**In-line fuse holder for solar strings**

**Who needs it**
Installers who join several solar strings in parallel. A fault in one string can draw current from the others. They want a fuse that plugs into each string's positive lead, without a combiner box.

**Goals**
- Plugs in line between existing 4 mm PV connectors (IEC 62852) and hangs from the leads.
- A trained fitter changes the fuse on site, after isolating and unplugging the holder. A small screwdriver is allowed; there are no loose small parts. It can't be opened by bare hand.

**Targets**
- 300,000 a year; factory cost under 2.50 euros without the fuse.
- 10 A, 1000 V DC. Across a blown fuse: 8 mm clearance, 14 mm creepage.
- At most 140 mm long, 23 mm across and 45 g with the fuse.
- Mates by hand with at most 50 N; nothing opens at a 50 N pull.
- IP67 mated, IP2X unmated.
- Sun and rain, -40 to +60 °C; insulation of flame class V-0.

**Must fit**
- Fuse 10 x 38: caps 10.3 mm across and at most 10.5 mm long, 38 mm over all, 2 W loss. It needs 1 to 2.5 mm of end room.
- Receptacle end: mouth 9.7 mm x 5 deep, bore 8.1 mm to 23 deep, 4.0 mm pin ending 12 mm inside.
- Plug end: nose 8.0 x 22.5 mm, with a 9.2 mm step over its first 4.5 mm, a sealing ring on that step, and a 4.8 mm entry.
- Both bodies 18.8 mm across, with the usual side latches: shoulders 7.2 mm behind the mating face.

**Our shop**
An electrical-fittings maker with a toolroom, machining, sheet-metal work, presses, plastics and rubber moulding, printing and assembly. Regular suppliers cover castings, forgings, cold-formed parts, springs, extrusions, plating and catalogue parts.

**Design reasoning**

**What one string asks of the holder**

The pull of 50 N runs from a lead through the side latches, one end, the middle and the other end. Each joint has two hooks, so each hook carries 25 N.

The fuse loses 2 W. If both contacts together stay under 2 milliohm, they add 10² x 0.002 = 0.2 W. About 60 cm² of outside at 13 W/m²K then runs 2.2 / (0.006 x 13) = 28 K above the air, or 88 °C on a 60 °C day. Full sun on some 19 cm² of black adds up to 1.9 W, or 24 K. Flame-retardant polycarbonate, good to 120 °C, then has 8 K left for the hotter spots at the fuse caps. Their heat has to be worked out; a sunshade or a resin for more heat may be needed.

The fuse and two copper contacts weigh about 16 g of the 45 g allowed. Coring out the thick plastic saves part of the rest, and moulding wants it anyway.

**A barrel between two plug-in ends**

The pieces lie in line: a 39.5 mm receptacle, a 50.7 mm barrel, and a plug with a 12 mm body and 22.5 mm nose. That makes 125 mm.

Moulding the receptacle and barrel as one would save a moulding and a seal. But the fuse's contact would then be fastened 46 mm down a tube, and the core that shapes the fuse's seat would be some 26 mm longer. With separate ends, the contact is fastened 20 mm deep, and the two ends share one spigot design.

A screwed joint also fits: a 1.5 mm pitch thread round the spigot brings the barrel to about 22 mm. It needs unscrewing cores at both ends, which works against the cost aim, and it can be left half tightened. A snap joint clicks home at one position, so I use that.

**Catches that a pull locks**

Each spigot has two sprung tongues, 7 mm wide and 1.25 mm thick at the crown. Their heads stand 0.7 mm into windows in the barrel. The tongues are rooted inboard, 13 mm from the shoulder. A pull therefore pushes on the head outside the tongue's middle and bends it outward, further into the window. At 25 N, acting 1.25 mm off centre, the tongue sees about 34 MPa.

The barrel is 20.5 mm across, so the heads lie 0.8 mm below its surface. A screwdriver reaches them; a brushing hand doesn't.

Two keys turn the end into line. The barrel's keyways flare from 2.2 to 8.5 mm wide, which gathers an end held 20 degrees out. Further out, the 9 mm keys butt on the rim while the fuse is still 1.8 mm short of the far grip.

**A current path that doesn't lean on plastic**

Pin and socket are copper with 4 mm shanks. Each goes in from the front until a flange meets a ledge. A fuse grip is then riveted on its 2.5 mm tail, behind the housing's ribs. With 0.2 mm of end play, the rivet clamps only metal, and warm plastic can't relax the joint. The tail carries 10 A through 4.9 mm², about 2 A/mm².

A slit copper socket would be one piece fewer, but copper loses its spring in the heat. I put a beryllium copper band in a plain socket instead. Its eight leaves bow in to 3.7 mm, and the 4 mm pin spreads them. I estimate 2 to 3 N a leaf.

**The fuse follows the plug end**

Both grips are four-fingered claws of 0.4 mm beryllium copper. The receptacle's fingers are 6 mm long, with an estimated 3 N each. The plug's are 3.8 mm long and bent further in, for about 7.5 N. At a friction of 0.3 they hold the fuse with about 4 and 9 N, so it comes out with the plug end and stands 20 mm clear of the spigot.

The rivet heads are the fuse's end stops, 39.3 mm apart, or 39.7 mm with both contacts' play, and 40.2 mm when both ends are also pulled out against their catches. A 51 mm barrel would make that 40.5 mm, which is the limit of 2.5 mm end room, and any excess in size would break it. The spigot's skirt reaches past the cap. From cap to rim is 8 mm and from rim back to the seal 6 mm, which gives over 14 mm of creepage with the fuse centred, but about 13 mm with the longest caps and the fuse at its far stop. What this path to the outside needs has to be worked out, and the skirt lengthened to suit.

**Sealing round a drafted bore**

The barrel's bore is 17.6 mm at its mouth and narrows to 16.9 mm only beyond the windows. The 17.4 mm O-ring thus passes their edges uncompressed. In its seat it is squeezed about 21%.

On the nose, a 7 x 1.5 mm ring in a 7.2 mm groove is squeezed 18% by the mouth. Draft would open the receptacle's bore to 8.4 mm near that mouth. A nose lying to one side would then leave 4% squeeze. Six narrow lands without draft hold 8.1 mm all the way, and 14% remains.

**Latch arms on the standard face**

The plug's arms are 5 mm wide and taper from 1.2 to 1.0 mm. To enter, each barb bends in 0.7 mm at 7.6 mm from the root: 1.5 x 1.2 x 0.7 / 7.6² = 2.2% strain. Polycarbonate takes about 4% once but 2.4% repeatedly, and the 0.4 mm root radius adds to the strain, so a larger radius or a thinner arm has to be worked out. At 25 N, acting 0.9 mm outside the arm's middle, the neck sees about 33 MPa. This offset also tends to bend the barb inward, so friction on its square back has to help hold it.

The flatted body alone would let a plug enter a quarter turn out of line, with its arms outside and unlatched. If it slipped out under load, it would draw an arc. So the receptacle has a rib across each flat at its mouth. The 10.3 mm arms butt on these ribs when the socket is 22.5 - 10.3 - 3.3 = 8.9 mm inside the mouth, still 3.1 mm short of the pin. How hard a push the ribs stand is to be tested.

**Processes at 300,000 a year**

- **Barrel and housings:** injection moulded. Mould halves form the windows, pockets and notches; cores form the bores with 0.5 degree of draft; side slides free the tongues.
- **Plug nose:** moulded open and 0.9 mm longer, because the 5.6 mm socket can't pass a 4.8 mm entry. The tip is heat-swaged afterwards.
- **Pin and socket:** cold headed from wire and silver plated. Turning the pin from 5.6 mm bar would make nearly half of it chips. Heading asks for rounded flanges and no undercuts.
- **Band and grips:** stamped and bent from mill-hardened strip, then silver plated.
- **Label:** printed polyester film, die cut.
- **Bought:** the fuse and three silicone O-rings.

**Order of assembly**

1. Push the band into the socket and roll the lip over it.
2. Put each contact into its housing from the front, then rivet on its grip. Swage the nose's tip.
3. Fit the O-rings.
4. Snap the receptacle end into the barrel.
5. Push the fuse into the plug end and snap that end in.
6. Test resistance, insulation and leakage, then wrap on the label.

**Check against the brief**

- **Size:** met, 125 mm long of 140 mm, and 20.7 mm across the label of 23 mm.
- **Mass:** met by calculation, about 38 g of 45 g.
- **Clearance and creepage across a blown fuse:** met, 38 - 2 x 10.5 = 17 mm with the longest caps, against 8 and 14 mm.
- **Fuse end room:** met at the drawn sizes, from 39.3 - 38 = 1.3 mm at rest to 40.2 - 38 = 2.2 mm with both ends pulled out. That leaves 0.3 mm at either limit for errors in size, but the plastic's shrinkage at -40 °C or growth when hot takes about as much. So it isn't shown in use: the plays and barrel length have to be reset from a full sum, then tested at the worst sizes.
- **Standard faces:** met in the sizes given, with the mouth's 5 mm depth taken to the middle of the 1 mm cone behind it.
- **50 N pull:** to be tested. Stresses reach 34 MPa; polycarbonate yields at about 60 MPa when cool but 40 MPa at 90 °C, so thicker tongues and wider arms have to be worked out for the heat. The latch arms also need a friction of about 0.1, and 0.2 when hot and at the worst sizes, unless their barbs are undercut.
- **Mating force:** to be tested. Leaves and arms need about 20 N; the O-ring's share is unknown.
- **IP67 and IP2X:** to be tested. The pin is 12 mm inside its mouth, the socket 3.3 mm behind its entry.
- **10 A, heat and cold:** to be tested; the 28 K rise is an estimate, without the sun's 24 K.
- **Sun and rain:** to be tested on the black polycarbonate.
- **V-0:** to be tested at the thin walls; the resin grade is V-0.
- **Fuse change:** missed on tools. Both catches must be pressed together, which takes two small screwdrivers or a forked tool, not one. Before release, the plug end must be held by one catch instead; at 50 N the present tongue would see 2 x 34 = 68 MPa, too much for polycarbonate, so a stronger one has to be worked out. The model still has two catches on the plug end. No small parts come loose, and the 3 mm windows keep bare fingers off the catches. The open holder bares the fuse, so it has to be unplugged first.
- **Cost:** not costed, so 2.50 euros isn't shown; parts and labour have to be priced. Headed contacts, snap joints and the shared spigot design serve it.

design.py (build123d, millimetres) builds the pieces and their assembly, and ends with product, the parts list, where each made piece names the folder of its shop programs. Its other words: bodies: what moves as one, the first standing still; joins: how the copies of a body hold; joints: a tree, each at 0 in the pose drawn; after: joints that move first; holds_by: the pair that keeps a setting, or hand, or load; flexible: thin and springy; stops: copies that meet at the end of a range; order: each copy with the way it comes from, and how far; show: about six seconds of the product at work; stands: false if it is held, hung or bolted down; set: formed after fitting; comes_out: pulls right out; in_place: wound, tied or threaded where it sits; limbs: a latch, tab or flap that bends as part of its piece; yearly: how many are made in a year; spec: the ratings, loads, sizes and flows of such a product; tools: tool points with their payload.

FILE: design.py
"""In-line PV fuse holder, 10 A, 1000 V DC. It lies along x, the receptacle at -x and the plug at +x."""
import math

from build123d import *


DRAFT = 0.5
SLOPE = math.tan(math.radians(DRAFT))
EDGE = 0.3  # rounded edges and lead-ins
ROOT_R = 0.4  # at the roots of latch arms and tongues, and in the seal grooves

# Barrel and label
BARREL_D, BARREL_L = 20.5, 50.7  # gives the fuse 1.3 to 2.2 of end room
BARREL_BORE = 17.6  # at the mouths
SEAL_D, LEAD_AT, LEAD_L = 16.9, 15.2, 0.8  # the bore narrows only after the O-ring has passed the windows
WINDOW_AT, WINDOW_L, WINDOW_W = 4.5, 3, 9  # from each end
KEY_D, KEY_W, KEY_L = 18.5, 2, 9  # out of line, the keys butt on the rim before the fuse meets the far grip
KEYWAY_MOUTH, KEYWAY_FLARE = 8.5, 6  # turns the catches to their windows from 20 degrees off
LABEL_W, LABEL_T = 17, 0.1
LABEL_WRAP = 356  # its ends meet underneath

# Both housings; x runs outward from the shoulder that meets the barrel
BODY_D, BODY_H, BODY_L = 18.8, 10.5, 12
COLLAR_L = 1.5
WAIST_D, WAIST_FROM, WAIST_TO = 14.5, 6.5, 10
SLEEVE_D = 12
POCKET_OUT, POCKET_R = 7.3, 0.4
SHORT_POCKET = [(2.4, POCKET_OUT), (6.2, 5.4), (10.8, 5.4), (10.8, POCKET_OUT)]
WEB = 1.6  # floor between upper and lower pockets
SPIGOT_PLAY = 0.2
SPIGOT_D, SPIGOT_L = BARREL_BORE - SPIGOT_PLAY, 24.5  # its skirt gives 14 of creepage from fuse cap to seal
SPIGOT_W = 14  # across the flats that thin its wall beside the tongues
SEAL_AT, SEAL_BORE, SEAL_CORD, SEAL_ROOT, GROOVE_W = 17.2, 14.5, 1.2, 15, 2
CHAMBER_AT, CHAMBER_D = 4.3, 10.6  # its bore guides the fuse cap
SLOT_D, SLOT_W = 12.9, 3.2  # four slots in that bore hide the ends of the grip's fingers
FUNNEL_D, FUNNEL_L = 15.4, 4.5  # leads the fuse into the chamber
CORE_TIP_D, RIB_T = 8.4, 1.2  # ribbed core-out
BULKHEAD_AT = 10.5  # the core-out ends here
TONGUE_ROOT, TONGUE_W, TONGUE_T, TONGUE_GAP = 13, 7, 1.25, 1
TONGUE_Z = SPIGOT_D / 2 - SLOPE * TONGUE_ROOT - TONGUE_T  # its back is flush with the spigot
CATCH_W, CATCH_H, CATCH_LAND, CATCH_PLAY = 8.4, 0.7, 0.5, 0.25  # the head in each window
GRIP_TURN = 45  # ribs, slots and grip fingers lie on the diagonals

# Receptacle: the standard "PV male" face of 4 mm PV connectors (IEC 62852)
RECEPTACLE_L = 39.5
MOUTH_D = 9.7
MOUTH_LEAD_D, MOUTH_LEAD_L = 10.8, 1  # opens wider than the mate's O-ring
MOUTH_L, BORE_D, BORE_L = 5, 8.1, 23
GUIDES, GUIDE_ARC = 6, 8  # straight lands in the drafted bore centre the mate's nose and its O-ring
THROAT_L = 1  # a cone leads the mate's nose from mouth to bore
PASSAGE_IN, PASSAGE_OUT, PASSAGE_H, PASSAGE_R = 5.8, 8.1, 8, 8.5
PASSAGE_LEAD_R, PASSAGE_LEAD_L = 8.9, 2  # gathers the tips of the mate's arms
NOTCH_FROM, NOTCH_TO, NOTCH_BEVEL = 7.2, 12.8, 2.2  # from the mouth
STOP_D, STOP_L, STOP_FOOT = 18, 1.5, 2  # a rib across each flat stops the arms of a mate turned a quarter turn
LONG_POCKET = [(12.6, POCKET_OUT), (12.6, 4.5), (25, 4.5), (25, POCKET_OUT)]

# Plug: the standard "PV female" face of 4 mm PV connectors (IEC 62852)
NOSE_D, NOSE_L, STEP_D, STEP_L = 8, 22.5, 9.2, 4.5
NOSE_R = 0.5
ENTRY_D, ENTRY_L = 4.8, 2  # finger-proof entry, heat-swaged once the socket is in
NOSE_MOULDED = NOSE_L + 0.9  # with the stock for that entry
RING_AT, RING_BORE, RING_CORD = 2.5, 7, 1.5
RING_ROOT = 7.2  # the mate's mouth squeezes the ring 18%
ARM_Y, ARM_W, ARM_L, ARM_SPLAY = 6.55, 5, 10.3, 3
ARM_T, ARM_NECK = 1.2, 1  # at the root and behind the barb
BARB_AT, BARB_H, BARB_LAND, BARB_TIP = NOTCH_FROM + 0.4, 0.8, 0.4, 0.4

# Contacts, along x from the shoulder on which the grip is riveted. Each goes in from the front up to its flange,
# and the grip locks it behind the housing's ribs.
END_PLAY = 0.2  # the rivet clamps metal only
GRIP_AT = CHAMBER_AT + END_PLAY  # inside the barrel's end
TAIL_D, HEAD_D, HEAD_H = 2.5, 4, 0.8
SHANK_D, FLANGE_D, FLANGE_L, FLANGE_R, CONTACT_PLAY = 4, 5.6, 1.5, 0.2, 0.15
PIN_D, PIN_RECESS, PIN_TIP_D, PIN_TIP_L = 4, 12, 2.8, 1  # standard 4 mm PV pin, beyond a finger's reach
PIN_L = GRIP_AT + RECEPTACLE_L - PIN_RECESS
PIN_SEAT = GRIP_AT + RECEPTACLE_L - BORE_L - END_PLAY - FLANGE_L
SOCKET_RECESS, SOCKET_DEPTH = 3.3, 11
SOCKET_L = GRIP_AT + BODY_L + NOSE_L - SOCKET_RECESS
BAND_D, BAND_AT = 4.8, SOCKET_L - SOCKET_DEPTH  # the socket's bore and its floor
SOCKET_SEAT = BAND_AT - FLANGE_L
LIP_D, LIP_L = 4.2, 0.4
LIP_UNROLLED = round(LIP_L * (FLANGE_D**2 - LIP_D**2) / (FLANGE_D**2 - BAND_D**2), 1)

# Contact band: an open eight-sided hoop with a leaf on each side. The leaves bow in to 3.7, so that a 4 mm pin
# spreads them; their tips lie behind the socket's lip and bear on its wall.
BAND_T, BAND_R, BAND_SIDES, HOOP_W, LEAF_W = 0.2, 0.4, 8, 2.4, 1
LEAF = [(0.6, 2.5), (5, -9), (2.3, 0)]  # straight length, then bend angle
BAND_TURN = 360 / BAND_SIDES
HOOP_SPRING = 2  # degrees by which each corner of the free hoop stands open, so that it presses on the socket
FACET_W = 2 * (BAND_D / 2 - BAND_T - BAND_R) * math.sin(math.pi / BAND_SIDES)
FACET_OUT = FACET_W / 2 / math.tan(math.pi / BAND_SIDES) + BAND_R + BAND_T
HOOP = [(FACET_W, BAND_TURN)] * (BAND_SIDES - 1) + [(FACET_W, 0)]

# Fuse 10 x 38 (IEC 60269-6) and the grips of its "holder 10x38"
FUSE_L, CAP_D, CAP_L, CAP_T, CAP_R = 38, 10.3, 10, 0.4, 0.8
GRIP_T, GRIP_R, GRIP_HOLE, FINGERS, FINGER_W, TIP_R = 0.4, 0.8, TAIL_D + 0.1, 4, 2.6, 0.8
GRIP_HUB = FINGER_W / 2 / math.tan(math.pi / 2 / FINGERS)  # from the middle to each of the hub's eight sides
FINGER_LEAN, FLARE_L, FLARE = 2.5, 1.3, 30
FINGER_L, PRELOAD = 6, 3.8  # a free finger leans in so many degrees further than it sits
PLUG_FINGER_L, PLUG_PRELOAD = 3.8, 5.5  # over twice as strong, so that the fuse comes out with the plug end

AXIS_Z = BARREL_D / 2 + LABEL_T
END = BARREL_L / 2
TAIL_L = GRIP_T + HEAD_H * (HEAD_D / TAIL_D) ** 2  # before it is upset
FUSE_PLAY = END - GRIP_AT - GRIP_T - HEAD_H - FUSE_L / 2  # from each cap to the rivet head that stops it
LATCH_SWING, CATCH_SWING, OPEN_TRAVEL, FUSE_TRAVEL = 8, 6.8, 68, 20


def outline(points, plane=Plane.XY, radius=0):
    """A polygon, its corners rounded if a radius is given."""
    with BuildSketch(plane) as sketch:
        Polygon(*points, align=None)
        if radius:
            fillet(sketch.vertices(), radius)
    return sketch.sketch


def half_section(rows):
    """What a round feature is revolved from: rows of (x, diameter)."""
    return outline([(rows[0][0], 0), *[(x, d / 2) for x, d in rows if d], (rows[-1][0], 0)])


def bent_strip(steps, thickness, radius, plane):
    """The edge view of a strip whose underside starts at the origin: steps of (length, bend angle)."""
    with BuildSketch(plane) as sketch:
        with BuildLine():
            at, way = Vector(0, thickness / 2), Vector(1, 0)
            for length, angle in steps:
                at = Line(at, at + way * length) @ 1
                if angle:
                    arc = JernArc(at, way, radius + thickness / 2, angle)
                    at, way = arc @ 1, arc % 1
        trace(line_width=thickness)
    return sketch.sketch


def drafted(d, depth):
    """A diameter after this depth of draft."""
    return d - 2 * SLOPE * depth


def groove(at, root):
    """The room of an O-ring, with rounded corners."""
    with BuildPart() as room:
        with BuildSketch():
            with Locations((at, root / 2)):
                RectangleRounded(GROOVE_W, GROOVE_W, ROOT_R, align=(Align.CENTER, Align.MIN))
        revolve(axis=Axis.X)
    return room.part


def barrel_hollow():
    """One end's two flared keyways, and its bore."""
    seat, depth, half = END - LEAD_AT - LEAD_L, KEY_L + EDGE, (KEY_W + SPIGOT_PLAY) / 2
    flank = [(END - depth, half), (END - KEYWAY_FLARE, half + SLOPE * (depth - KEYWAY_FLARE)), (END, KEYWAY_MOUTH / 2)]
    floor = KEY_D + SPIGOT_PLAY
    with BuildPart() as hollow:
        extrude(outline([*[(x, -z) for x, z in flank], *reversed(flank)], Plane.XZ), BARREL_D / 2, both=True)
        revolve(half_section([(END - depth, floor), (END, drafted(floor, -depth))]), Axis.X, mode=Mode.INTERSECT)
        revolve(half_section([(0, drafted(SEAL_D, seat)), (seat, SEAL_D), (END - LEAD_AT, drafted(BARREL_BORE, LEAD_AT)),
                              (END - 2 * EDGE, BARREL_BORE), (END, BARREL_BORE + EDGE)]), Axis.X)
    return hollow.part


def make_barrel():
    with BuildPart() as barrel:
        revolve(half_section([(0, BARREL_D), (END, BARREL_D)]), Axis.X)
        fillet(barrel.edges().sort_by(Axis.X)[-1], EDGE)
        add(barrel_hollow(), mode=Mode.SUBTRACT)
        with BuildSketch(Plane.XY.offset(TONGUE_Z)):
            with Locations((END - WINDOW_AT - WINDOW_L / 2, 0)):
                RectangleRounded(WINDOW_L, WINDOW_W, EDGE)
        window = extrude(amount=BARREL_D / 2, taper=-DRAFT, mode=Mode.PRIVATE)
        add([window, window.mirror(Plane.XY)], mode=Mode.SUBTRACT)  # the lower one
        mirror(about=Plane.YZ)
    return barrel.part


def make_label():
    with BuildPart() as label:
        with BuildSketch(Plane.XZ.rotated((180 - LABEL_WRAP / 2, 0, 0))):
            with Locations((0, -(BARREL_D + LABEL_T) / 2)):
                Rectangle(LABEL_W, LABEL_T)
        revolve(axis=Axis.X, revolution_arc=LABEL_WRAP)
    return label.part


def pockets(points):
    """Four like pockets, sunk into both flats of a housing."""
    with BuildPart() as cut:
        extrude(outline(points, Plane.XY.offset(BODY_H / 2), POCKET_R), (WEB - BODY_H) / 2, taper=2 * DRAFT)
        mirror(about=Plane.XZ)
        mirror(about=Plane.XY)  # the lower pair
    return cut.part


def catch():
    """A sprung tongue whose ramped head stands in a window of the barrel."""
    back, front = -WINDOW_AT - CATCH_PLAY, -WINDOW_AT - WINDOW_L + CATCH_PLAY
    crown = drafted(BARREL_BORE, WINDOW_AT)
    with BuildPart() as tongue:
        ramp = half_section([(front, crown - 2 * CATCH_H - SPIGOT_PLAY), (back - CATCH_LAND, crown), (back, crown)])
        revolve(Pos(Z=CATCH_H) * ramp, Axis((0, 0, CATCH_H), (1, 0, 0)))
        Box(BARREL_L, CATCH_W, BARREL_D, mode=Mode.INTERSECT)
        with BuildSketch(Plane.YZ.offset(-TONGUE_ROOT)):
            Circle(TONGUE_Z + TONGUE_T)
            Rectangle(TONGUE_W, BARREL_D, mode=Mode.INTERSECT)
        extrude(amount=TONGUE_ROOT + front)
        split(bisect_by=Plane.XY.offset(TONGUE_Z))
    return tongue.part


def housing(length):
    """The outside that both housings share: flatted body, waist, spigot, seal groove, catches and keys."""
    lead, land = LEAD_AT - EDGE, SEAL_D - SPIGOT_PLAY
    with BuildPart() as body:
        revolve(half_section([(-SPIGOT_L, drafted(land, SPIGOT_L - lead - LEAD_L)), (-lead - LEAD_L, land),
                              (-lead, drafted(SPIGOT_D, lead)), (0, SPIGOT_D), (0, BODY_D), (length, BODY_D)]), Axis.X)
        fillet(body.edges().sort_by(Axis.X)[0], EDGE)
        add(groove(-SEAL_AT, SEAL_ROOT), mode=Mode.SUBTRACT)
        with BuildSketch(Plane.YZ.offset(COLLAR_L)):
            Rectangle(BARREL_D, BARREL_D)
            Rectangle(BARREL_D, BODY_H, mode=Mode.SUBTRACT)
        extrude(amount=length, mode=Mode.SUBTRACT)
        revolve(half_section([(COLLAR_L, BODY_D), (WAIST_FROM, WAIST_D), (WAIST_TO, WAIST_D), (BODY_L, SLEEVE_D)]), Axis.X)
        add(pockets(SHORT_POCKET), mode=Mode.SUBTRACT)
        # A neck with four flats; the tongues swing over the upper and the lower, which are their stops
        floor, side = TONGUE_Z - TONGUE_GAP, SPIGOT_W / 2
        roof = [(side, floor - side * SLOPE), (0, floor), (-side, floor - side * SLOPE)]
        with BuildSketch(Plane.YZ.offset(-TONGUE_ROOT)):
            Rectangle(BODY_D, BODY_D)
            Polygon(*roof, *[(-y, -z) for y, z in roof], align=None, mode=Mode.SUBTRACT)
        extrude(amount=TONGUE_ROOT - WINDOW_AT + TONGUE_GAP, mode=Mode.SUBTRACT)
        add([catch(), catch().mirror(Plane.XY)])
        fillet([body.edges().sort_by_distance((-TONGUE_ROOT, 0, z))[0] for z in (TONGUE_Z, -TONGUE_Z)], ROOT_R)
        with BuildSketch(Plane.YZ):
            Circle(KEY_D / 2)
            Rectangle(BARREL_D, KEY_W, mode=Mode.INTERSECT)
        extrude(amount=-KEY_L)
    return body.part


def rear_hollow():
    """Funnel, fuse chamber and finger slots; then the core-out, whose four ribs stop the grip and steady the shank."""
    length, depth, hole = SPIGOT_L - CHAMBER_AT, CHAMBER_AT + BULKHEAD_AT, SHANK_D + CONTACT_PLAY
    grown = 2 * SLOPE * length
    with BuildPart() as hollow:
        revolve(half_section([(-SPIGOT_L, FUNNEL_D), (FUNNEL_L - SPIGOT_L, drafted(CHAMBER_D, FUNNEL_L - length)),
                              (2 * COLLAR_L, drafted(CHAMBER_D, CHAMBER_AT + 2 * COLLAR_L)), (WAIST_FROM, CORE_TIP_D),
                              (BULKHEAD_AT, drafted(CORE_TIP_D, BULKHEAD_AT - WAIST_FROM))]), Axis.X)
        for turn in (GRIP_TURN, -GRIP_TURN):
            with BuildSketch(Plane.YZ.offset(-CHAMBER_AT)):
                Rectangle(SLOT_D, RIB_T, rotation=turn)
            extrude(amount=depth, taper=-DRAFT, mode=Mode.SUBTRACT)
            with BuildSketch(Plane.YZ.offset(-SPIGOT_L)):
                Circle((SLOT_D + grown) / 2)
                Rectangle(SPIGOT_D, SLOT_W + grown, rotation=turn, mode=Mode.INTERSECT)
                Rectangle(SPIGOT_D, CHAMBER_D + grown, mode=Mode.INTERSECT)  # keeps the wall under the tongues
            extrude(amount=length, taper=DRAFT)
        revolve(half_section([(-CHAMBER_AT, drafted(hole, -depth)), (BULKHEAD_AT, hole)]), Axis.X)
    return hollow.part


def seat_rows(seat, end):
    """The hole for a contact's shank, the ledge on which its flange sits, and the flange's room up to end."""
    ledge, hole, room = seat - GRIP_AT, SHANK_D + CONTACT_PLAY, FLANGE_D + CONTACT_PLAY
    return [(BULKHEAD_AT, hole), (ledge, drafted(hole, BULKHEAD_AT - ledge)), (ledge, room), (end, drafted(room, ledge - end))]


def receptacle_hollow():
    """The two latch passages and their lead-ins; the pin's seat, bore, throat and mouth; the draft between the guides."""
    floor, throat = RECEPTACLE_L - BORE_L, RECEPTACLE_L - MOUTH_L - THROAT_L / 2
    with BuildPart() as hollow:
        with BuildSketch(Plane.ZY.offset(-RECEPTACLE_L)):
            Rectangle(PASSAGE_H, BODY_D)
            Rectangle(BODY_H, 2 * PASSAGE_IN, mode=Mode.SUBTRACT)
        extrude(amount=NOTCH_FROM + EDGE, taper=DRAFT)
        with BuildPart(mode=Mode.INTERSECT):  # their outer walls
            with BuildSketch(Plane.ZY.offset(-RECEPTACLE_L)):
                Circle(PASSAGE_R)
                Rectangle(BODY_H, 2 * PASSAGE_OUT, mode=Mode.INTERSECT)
            extrude(amount=NOTCH_TO, taper=DRAFT)
            revolve(half_section([(RECEPTACLE_L - PASSAGE_LEAD_L, 2 * PASSAGE_OUT - EDGE),
                                  (RECEPTACLE_L, 2 * PASSAGE_LEAD_R)]), Axis.X)
        revolve(half_section([*seat_rows(PIN_SEAT, floor), (floor, BORE_D), (throat, BORE_D),
                              (throat + THROAT_L, drafted(MOUTH_D, MOUTH_L - MOUTH_LEAD_L)),
                              (RECEPTACLE_L - MOUTH_LEAD_L, MOUTH_D), (RECEPTACLE_L, MOUTH_LEAD_D)]), Axis.X)
        relief = half_section([(floor, BORE_D), (RECEPTACLE_L, drafted(BORE_D, -BORE_L))])
        for guide in range(GUIDES):
            revolve(Rot(X=guide * 360 / GUIDES + GUIDE_ARC / 2) * relief, Axis.X, 360 / GUIDES - GUIDE_ARC)
    return hollow.part


def make_receptacle_housing():
    front, back, side = RECEPTACLE_L - NOTCH_FROM, RECEPTACLE_L - NOTCH_TO, BODY_D / 2 + EDGE
    with BuildPart() as receptacle:
        add(housing(RECEPTACLE_L))
        add(pockets(LONG_POCKET), mode=Mode.SUBTRACT)
        revolve(half_section([(BODY_L, SLEEVE_D), (RECEPTACLE_L - STOP_FOOT, SLEEVE_D),
                              (RECEPTACLE_L - STOP_L, STOP_D), (RECEPTACLE_L, STOP_D)]), Axis.X)
        # Notches in which the mate's barbs catch and can be pinched
        with BuildSketch():
            Polygon((front, PASSAGE_IN), (front, side), (back - NOTCH_BEVEL, side), (back, side - NOTCH_BEVEL),
                    (back, PASSAGE_IN), align=None)
            mirror(about=Plane.XZ)
        extrude(amount=SLEEVE_D / 2, both=True, taper=-DRAFT, mode=Mode.SUBTRACT)
        add([rear_hollow(), receptacle_hollow()], mode=Mode.SUBTRACT)
    return receptacle.part


def nose_hollow(swaged=True):
    """The socket's seat, its room in the nose, and the entry that leads the mate's pin to it."""
    tip = BODY_L + NOSE_L
    entry = [(tip - ENTRY_L, ENTRY_D), (tip - 2 * EDGE, ENTRY_D), (tip, ENTRY_D + 2 * EDGE)]
    rows = seat_rows(SOCKET_SEAT, tip - ENTRY_L) + entry if swaged else seat_rows(SOCKET_SEAT, BODY_L + NOSE_MOULDED)
    with BuildPart() as hollow:
        revolve(half_section(rows), Axis.X)
    return hollow.part


def latch_arm():
    """An arm from above: a rounded root, and a barb with a ramp in front and a square back."""
    root, foot = -0.1, 2 * ROOT_R
    with BuildSketch() as arm:
        Polygon((-foot, -foot), (root, -foot), (root, 0), (ARM_L, 0), (ARM_L, BARB_TIP),
                (BARB_AT + BARB_LAND, ARM_NECK + BARB_H), (BARB_AT, ARM_NECK + BARB_H),
                (BARB_AT, ARM_NECK), (root, ARM_T), (root, ARM_T + foot), (-foot, ARM_T + foot), align=None)
        fillet(arm.vertices().sort_by_distance((root, ARM_T / 2))[:2], ROOT_R)
    return arm.sketch


def make_plug_housing(swaged=True):
    """With the tip of its nose swaged in, or as it is moulded."""
    top, tip = BARREL_D / 2, NOSE_L if swaged else NOSE_MOULDED
    with BuildPart() as plug:
        add(housing(BODY_L))
        with BuildSketch(Plane.XZ):  # draft on the face
            with Locations((BODY_L, 0)):
                Polygon((0, 0), (-top * SLOPE, -top), (1, -top), (1, top), (-top * SLOPE, top), align=None)
        extrude(amount=top, both=True, mode=Mode.SUBTRACT)
        nose = half_section([(-EDGE, STEP_D), (STEP_L, STEP_D), (STEP_L, NOSE_D), (tip, NOSE_D)])
        revolve(Pos(X=BODY_L) * nose, Axis.X)
        fillet(plug.edges().sort_by(Axis.X)[-1], NOSE_R)
        add(groove(BODY_L + RING_AT, RING_ROOT), mode=Mode.SUBTRACT)
        with BuildSketch():
            add(Location((BODY_L, ARM_Y), ARM_SPLAY) * latch_arm())
            mirror(about=Plane.XZ)
        extrude(amount=ARM_W / 2, both=True)
        add([rear_hollow(), nose_hollow(swaged)], mode=Mode.SUBTRACT)
    return plug.part


def contact(seat, front, riveted):
    """Tail (upset over the grip, or still straight), shank and flange, and then the rows of front."""
    head = [(-GRIP_T - HEAD_H, HEAD_D), (-GRIP_T, HEAD_D), (-GRIP_T, TAIL_D)]
    with BuildPart() as body:
        revolve(half_section([*(head if riveted else [(-TAIL_L, TAIL_D)]), (0, TAIL_D), (0, SHANK_D),
                              (seat, SHANK_D), (seat, FLANGE_D), *front]), Axis.X)
        fillet(body.edges().filter_by_position(Axis.X, seat - EDGE, seat + EDGE), FLANGE_R)
    return body.part


def make_pin_contact(riveted=True):
    foot = PIN_SEAT + FLANGE_L
    with BuildPart() as pin:
        add(contact(PIN_SEAT, [(foot, FLANGE_D), (foot, PIN_D), (PIN_L - PIN_TIP_L, PIN_D), (PIN_L, PIN_TIP_D)], riveted))
        fillet(pin.edges().filter_by_position(Axis.X, foot - EDGE, foot + EDGE), FLANGE_R)
        fillet(pin.edges().filter_by(GeomType.CIRCLE).sort_by(Axis.X)[-2:], PIN_TIP_L)
    return pin.part


def make_socket_contact(riveted=True):
    """With its lip rolled in over the band and its tail upset; or as headed, with a lead-in for the band."""
    lip = SOCKET_L - LIP_L
    rim = [(lip, LIP_D), (SOCKET_L, LIP_D)] if riveted else [(lip + LIP_UNROLLED, BAND_D + EDGE)]
    with BuildPart() as socket:
        add(contact(SOCKET_SEAT, [(rim[-1][0], FLANGE_D)], riveted))
        if riveted:
            fillet(socket.edges().sort_by(Axis.X)[-1], LIP_L)
        revolve(half_section([(BAND_AT - EDGE, 0), (BAND_AT, BAND_D), (lip, BAND_D), *rim]), Axis.X, mode=Mode.SUBTRACT)
    return socket.part


def make_contact_band():
    """Along x from the back of its hoop, its leaves toward the mouth."""
    with BuildPart() as band:
        hoop = bent_strip(HOOP, BAND_T, BAND_R, Plane.YZ.rotated((0, 0, 180)))
        extrude(Pos(0, FACET_W / 2, -FACET_OUT) * hoop, HOOP_W, dir=(1, 0, 0))
        leaf = Pos(HOOP_W, 0, -FACET_OUT) * bent_strip(LEAF, BAND_T, BAND_R, Plane.XZ)
        for side in range(BAND_SIDES):
            extrude(Rot(X=side * BAND_TURN) * leaf, LEAF_W / 2, both=True)
    return band.part


def finger(length):
    """Foot, finger and flare as steps of a bent strip, such that the crown lies on the fuse cap."""
    lean = math.radians(FINGER_LEAN)
    foot = CAP_D / 2 + GRIP_R + GRIP_T + length * math.sin(lean) - (2 * GRIP_R + GRIP_T) * math.cos(lean)
    return [(foot, 90 + FINGER_LEAN), (length, -FINGER_LEAN - FLARE), (FLARE_L, 0)]


def make_fuse_grip(finger_l=FINGER_L):
    """A claw cup that stands on z = 0."""
    with BuildPart() as grip:
        with BuildSketch():
            RegularPolygon(GRIP_HUB, 2 * FINGERS, major_radius=False, rotation=GRIP_TURN / 2)
        extrude(amount=GRIP_T)
        for place in PolarLocations(0, FINGERS, GRIP_TURN).locations:
            extrude(place * bent_strip(finger(finger_l), GRIP_T, GRIP_R, Plane.XZ), FINGER_W / 2, both=True)
        tips = grip.edges().filter_by(lambda edge: math.isclose(edge.length, GRIP_T, abs_tol=0.001)).group_by(Axis.Z)[-1]
        fillet(tips, TIP_R)
        Hole(GRIP_HOLE / 2)
    return grip.part


def make_plug_fuse_grip():
    return make_fuse_grip(PLUG_FINGER_L)


def make_o_ring(bore, cord):
    with BuildPart() as ring:
        Torus((bore + cord) / 2, cord / 2)
    return ring.part


def make_fuse_tube():
    with BuildPart() as tube:
        Cylinder(CAP_D / 2 - CAP_T, FUSE_L - 2 * CAP_T)
    return tube.part


def make_fuse_cap():
    with BuildPart() as cap:
        with Locations((0, 0, (FUSE_L - CAP_L) / 2)):
            Cylinder(CAP_D / 2, CAP_L)
        fillet(cap.edges().sort_by(Axis.Z)[-1], CAP_R)
        add(make_fuse_tube(), mode=Mode.SUBTRACT)
    return cap.part


if __name__ == "__main__":
    middle, along = Pos(Z=AXIS_Z), Rot(Y=90)
    halves = [middle * Rot(Z=180), middle]
    left, right = ends = [half * Pos(X=END) for half in halves]
    on_tail = Pos(X=-GRIP_AT) * Rot(Y=-90)
    seal, cap = make_o_ring(SEAL_ROOT, SEAL_CORD), make_fuse_cap()
    assembly = Compound(children=[
        middle * make_barrel(),  # Barrel-1
        middle * make_label(),  # Label-1
        left * make_receptacle_housing(),  # Receptacle housing-1
        right * make_plug_housing(),  # Plug housing-1
        left * Pos(X=-GRIP_AT) * make_pin_contact(),  # Pin contact-1
        right * Pos(X=-GRIP_AT) * make_socket_contact(),  # Socket contact-1
        right * Pos(X=BAND_AT - GRIP_AT) * make_contact_band(),  # Contact band-1
        left * on_tail * make_fuse_grip(),  # Fuse grip-1
        right * on_tail * make_plug_fuse_grip(),  # Plug fuse grip-1
        *[end * Pos(X=-SEAL_AT) * along * seal for end in ends],  # Body O-ring
        right * Pos(X=BODY_L + RING_AT) * along * make_o_ring(RING_ROOT, RING_CORD),  # Nose O-ring-1
        middle * along * make_fuse_tube(),  # Fuse tube-1
        *[half * along * cap for half in halves],  # Fuse cap
    ])


def latch_limb(name, side):
    y = sorted([side * (ARM_Y - EDGE), side * BODY_D / 2])
    return {"name": name, "of": "Plug housing-1", "range": [0, LATCH_SWING],
            "box": [[BODY_L + 0.1, y[0], -ARM_W], [BODY_L + ARM_L + 1, y[1], ARM_W]],
            "at": [END + BODY_L, side * (ARM_Y + ARM_T / 2), AXIS_Z], "axis": [0, 0, -side]}


def catch_limb(name, side):
    z = sorted([side * (TONGUE_Z - EDGE), side * BARREL_D / 2])
    return {"name": name, "of": "Plug housing-1", "range": [0, CATCH_SWING],
            "box": [[0.1 - TONGUE_ROOT, -WINDOW_W / 2, z[0]], [EDGE - WINDOW_AT, WINDOW_W / 2, z[1]]],
            "at": [END - TONGUE_ROOT, 0, AXIS_Z + side * (TONGUE_Z + TONGUE_T / 2)], "axis": [0, side, 0]}


RESIN = "PC V0"
SPRING_STRIP = "beryllium copper"  # C17200 in mill-hardened temper TM06, yield about 930 MPa
FUSE = "gPV cartridge fuse 10x38 10 A 1000 V DC"
FUSE_PARTS = ["Fuse tube-1", "Fuse cap-1", "Fuse cap-2"]
product = {
    "name": "In-line PV fuse holder connector",
    "yearly": 300000,
    "stands": False,  # it hangs in the string's lead
    "pieces": {
        "Barrel": {"folder": "barrel", "material": RESIN, "finish": "black plastic"},
        "Receptacle housing": {"folder": "receptacle_housing", "material": RESIN, "finish": "black plastic"},
        "Plug housing": {"folder": "plug_housing", "material": RESIN, "finish": "black plastic", "set": True},
        "Label": {"folder": "label", "material": "polyester film", "finish": "white plastic", "flexible": True},
        "Pin contact": {"folder": "pin_contact", "material": "copper ETP", "finish": "silver", "set": True},
        "Socket contact": {"folder": "socket_contact", "material": "copper ETP", "finish": "silver", "set": True},
        "Contact band": {"folder": "contact_band", "material": SPRING_STRIP, "finish": "silver", "flexible": True},
        "Fuse grip": {"folder": "fuse_grip", "material": SPRING_STRIP, "finish": "silver", "flexible": True},
        "Plug fuse grip": {"folder": "plug_fuse_grip", "material": SPRING_STRIP, "finish": "silver", "flexible": True},
        "Body O-ring": {"bought": f"ORING {SEAL_BORE}x{SEAL_CORD}", "material": "silicone", "finish": "#c8281e rubber"},
        "Nose O-ring": {"bought": f"ORING {RING_BORE}x{RING_CORD}", "material": "silicone", "finish": "#c8281e rubber"},
        "Fuse tube": {"bought": FUSE, "material": "ceramic steatite", "finish": "white ceramic", "grams": 5.5},
        "Fuse cap": {"bought": FUSE, "material": "copper", "finish": "silver", "grams": 1.4},
    },
    "bodies": {
        "holder": ["Barrel-1", "Label-1", "Receptacle housing-1", "Pin contact-1", "Fuse grip-1", "Body O-ring-1"],
        "plug end": ["Plug housing-1", "Socket contact-1", "Contact band-1", "Plug fuse grip-1", "Body O-ring-2", "Nose O-ring-1"],
        "fuse": FUSE_PARTS,
    },
    "joins": [
        ["Receptacle housing-1", "Barrel-1", "snap"],
        ["Label-1", "Barrel-1", "glue"],
        ["Pin contact-1", "Fuse grip-1", "stake"],  # each housing is shut in between its contact's flange and its grip
        ["Socket contact-1", "Plug fuse grip-1", "stake"],
        ["Socket contact-1", "Contact band-1", "stake"],  # sprung into the bore and shut in by a rolled lip
    ],
    "limbs": [latch_limb("far latch", 1), latch_limb("near latch", -1),
              catch_limb("upper catch", 1), catch_limb("lower catch", -1)],
    "joints": [
        {"name": "open", "type": "slide", "on": "holder", "moves": "plug end", "at": [END, 0, AXIS_Z],
         "axis": [1, 0, 0], "range": [0, OPEN_TRAVEL], "comes_out": True,
         "after": {"upper catch": CATCH_SWING, "lower catch": CATCH_SWING},
         "holds_by": ["Plug housing-1", "Barrel-1"]},  # both catches stand in the windows
        {"name": "change fuse", "type": "slide", "on": "plug end", "moves": "fuse", "at": [FUSE_L / 2, 0, AXIS_Z],
         "axis": [-1, 0, 0], "range": [-FUSE_PLAY, FUSE_TRAVEL], "comes_out": True,
         "after": {"open": OPEN_TRAVEL}, "holds_by": ["Plug fuse grip-1", "Fuse cap-2"]},
    ],
    "stops": [{"joint": "open", "at": 0, "between": ["Plug housing-1", "Barrel-1"]},
              {"joint": "change fuse", "at": -FUSE_PLAY, "between": ["Fuse cap-2", "Socket contact-1"]}],
    "order": [
        {"put": ["Barrel-1"]},
        {"group": "receptacle", "steps": [
            {"put": ["Receptacle housing-1"]},
            {"put": ["Pin contact-1"], "from": [-1, 0, 0], "travel": 50},
            {"put": ["Fuse grip-1"], "from": [1, 0, 0], "travel": 22},
            {"put": ["Body O-ring-1"], "from": [1, 0, 0], "travel": 10}]},
        {"put": ["@receptacle"], "from": [-1, 0, 0], "travel": 27},
        {"group": "plug", "steps": [
            {"put": ["Plug housing-1"]},
            {"group": "socket", "steps": [
                {"put": ["Socket contact-1"]},
                {"put": ["Contact band-1"], "from": [1, 0, 0], "travel": 13}]},
            {"put": ["@socket"], "from": [1, 0, 0], "travel": 45},
            {"put": ["Plug fuse grip-1"], "from": [-1, 0, 0], "travel": 22},
            {"put": ["Body O-ring-2"], "from": [-1, 0, 0], "travel": 10},
            {"put": ["Nose O-ring-1"], "from": [1, 0, 0], "travel": 24},
            {"put": FUSE_PARTS, "from": [-1, 0, 0], "travel": FUSE_TRAVEL}]},
        {"put": ["@plug"], "from": [1, 0, 0], "travel": 48},
        {"put": ["Label-1"], "in_place": "wound"},  # wrapped once round, on its own adhesive
    ],
    "show": [
        {"move": {"far latch": LATCH_SWING, "near latch": LATCH_SWING}, "seconds": 0.5},
        {"move": {"far latch": 0, "near latch": 0}, "seconds": 0.4},
        {"move": {"upper catch": CATCH_SWING, "lower catch": CATCH_SWING}, "seconds": 0.4},
        {"move": {"open": OPEN_TRAVEL}, "seconds": 1.5},
        {"move": {"change fuse": FUSE_TRAVEL}, "seconds": 0.8},
        {"move": {"change fuse": 0}, "seconds": 0.8},
        {"move": {"open": 0}, "seconds": 1.5},
        {"move": {"upper catch": 0, "lower catch": 0}, "seconds": 0.3},
    ],
    "spec": {
        "mates": [["Plug housing-1", "PV female"], ["Receptacle housing-1", "PV male"],
                  ["Fuse grip-1", "holder 10x38"], ["Fuse cap-1", "fuse 10x38"]],
        "swap": {"pull": [1, 0, 0], "grip": "Plug housing-1", "live": False, "tools": True,
                 "release": "upper catch"},  # upper and lower catch are pressed together
        "volts": 1000, "amps": 10, "hz": 0, "ka": 20, "watts_lost": 2.2, "grams": 38,
        "ip": 67,  # with both ends mated, IP2X unmated; the fuse is bare once the barrel is open, so it is unplugged first
        "size": [RECEPTACLE_L + BARREL_L + BODY_L + NOSE_L, 2 * AXIS_Z, 2 * AXIS_Z],
        "loads": [{"on": "Plug housing-1", "newtons": 50, "way": [1, 0, 0], "at": [END + BODY_L, 0, AXIS_Z]}],
    },
}
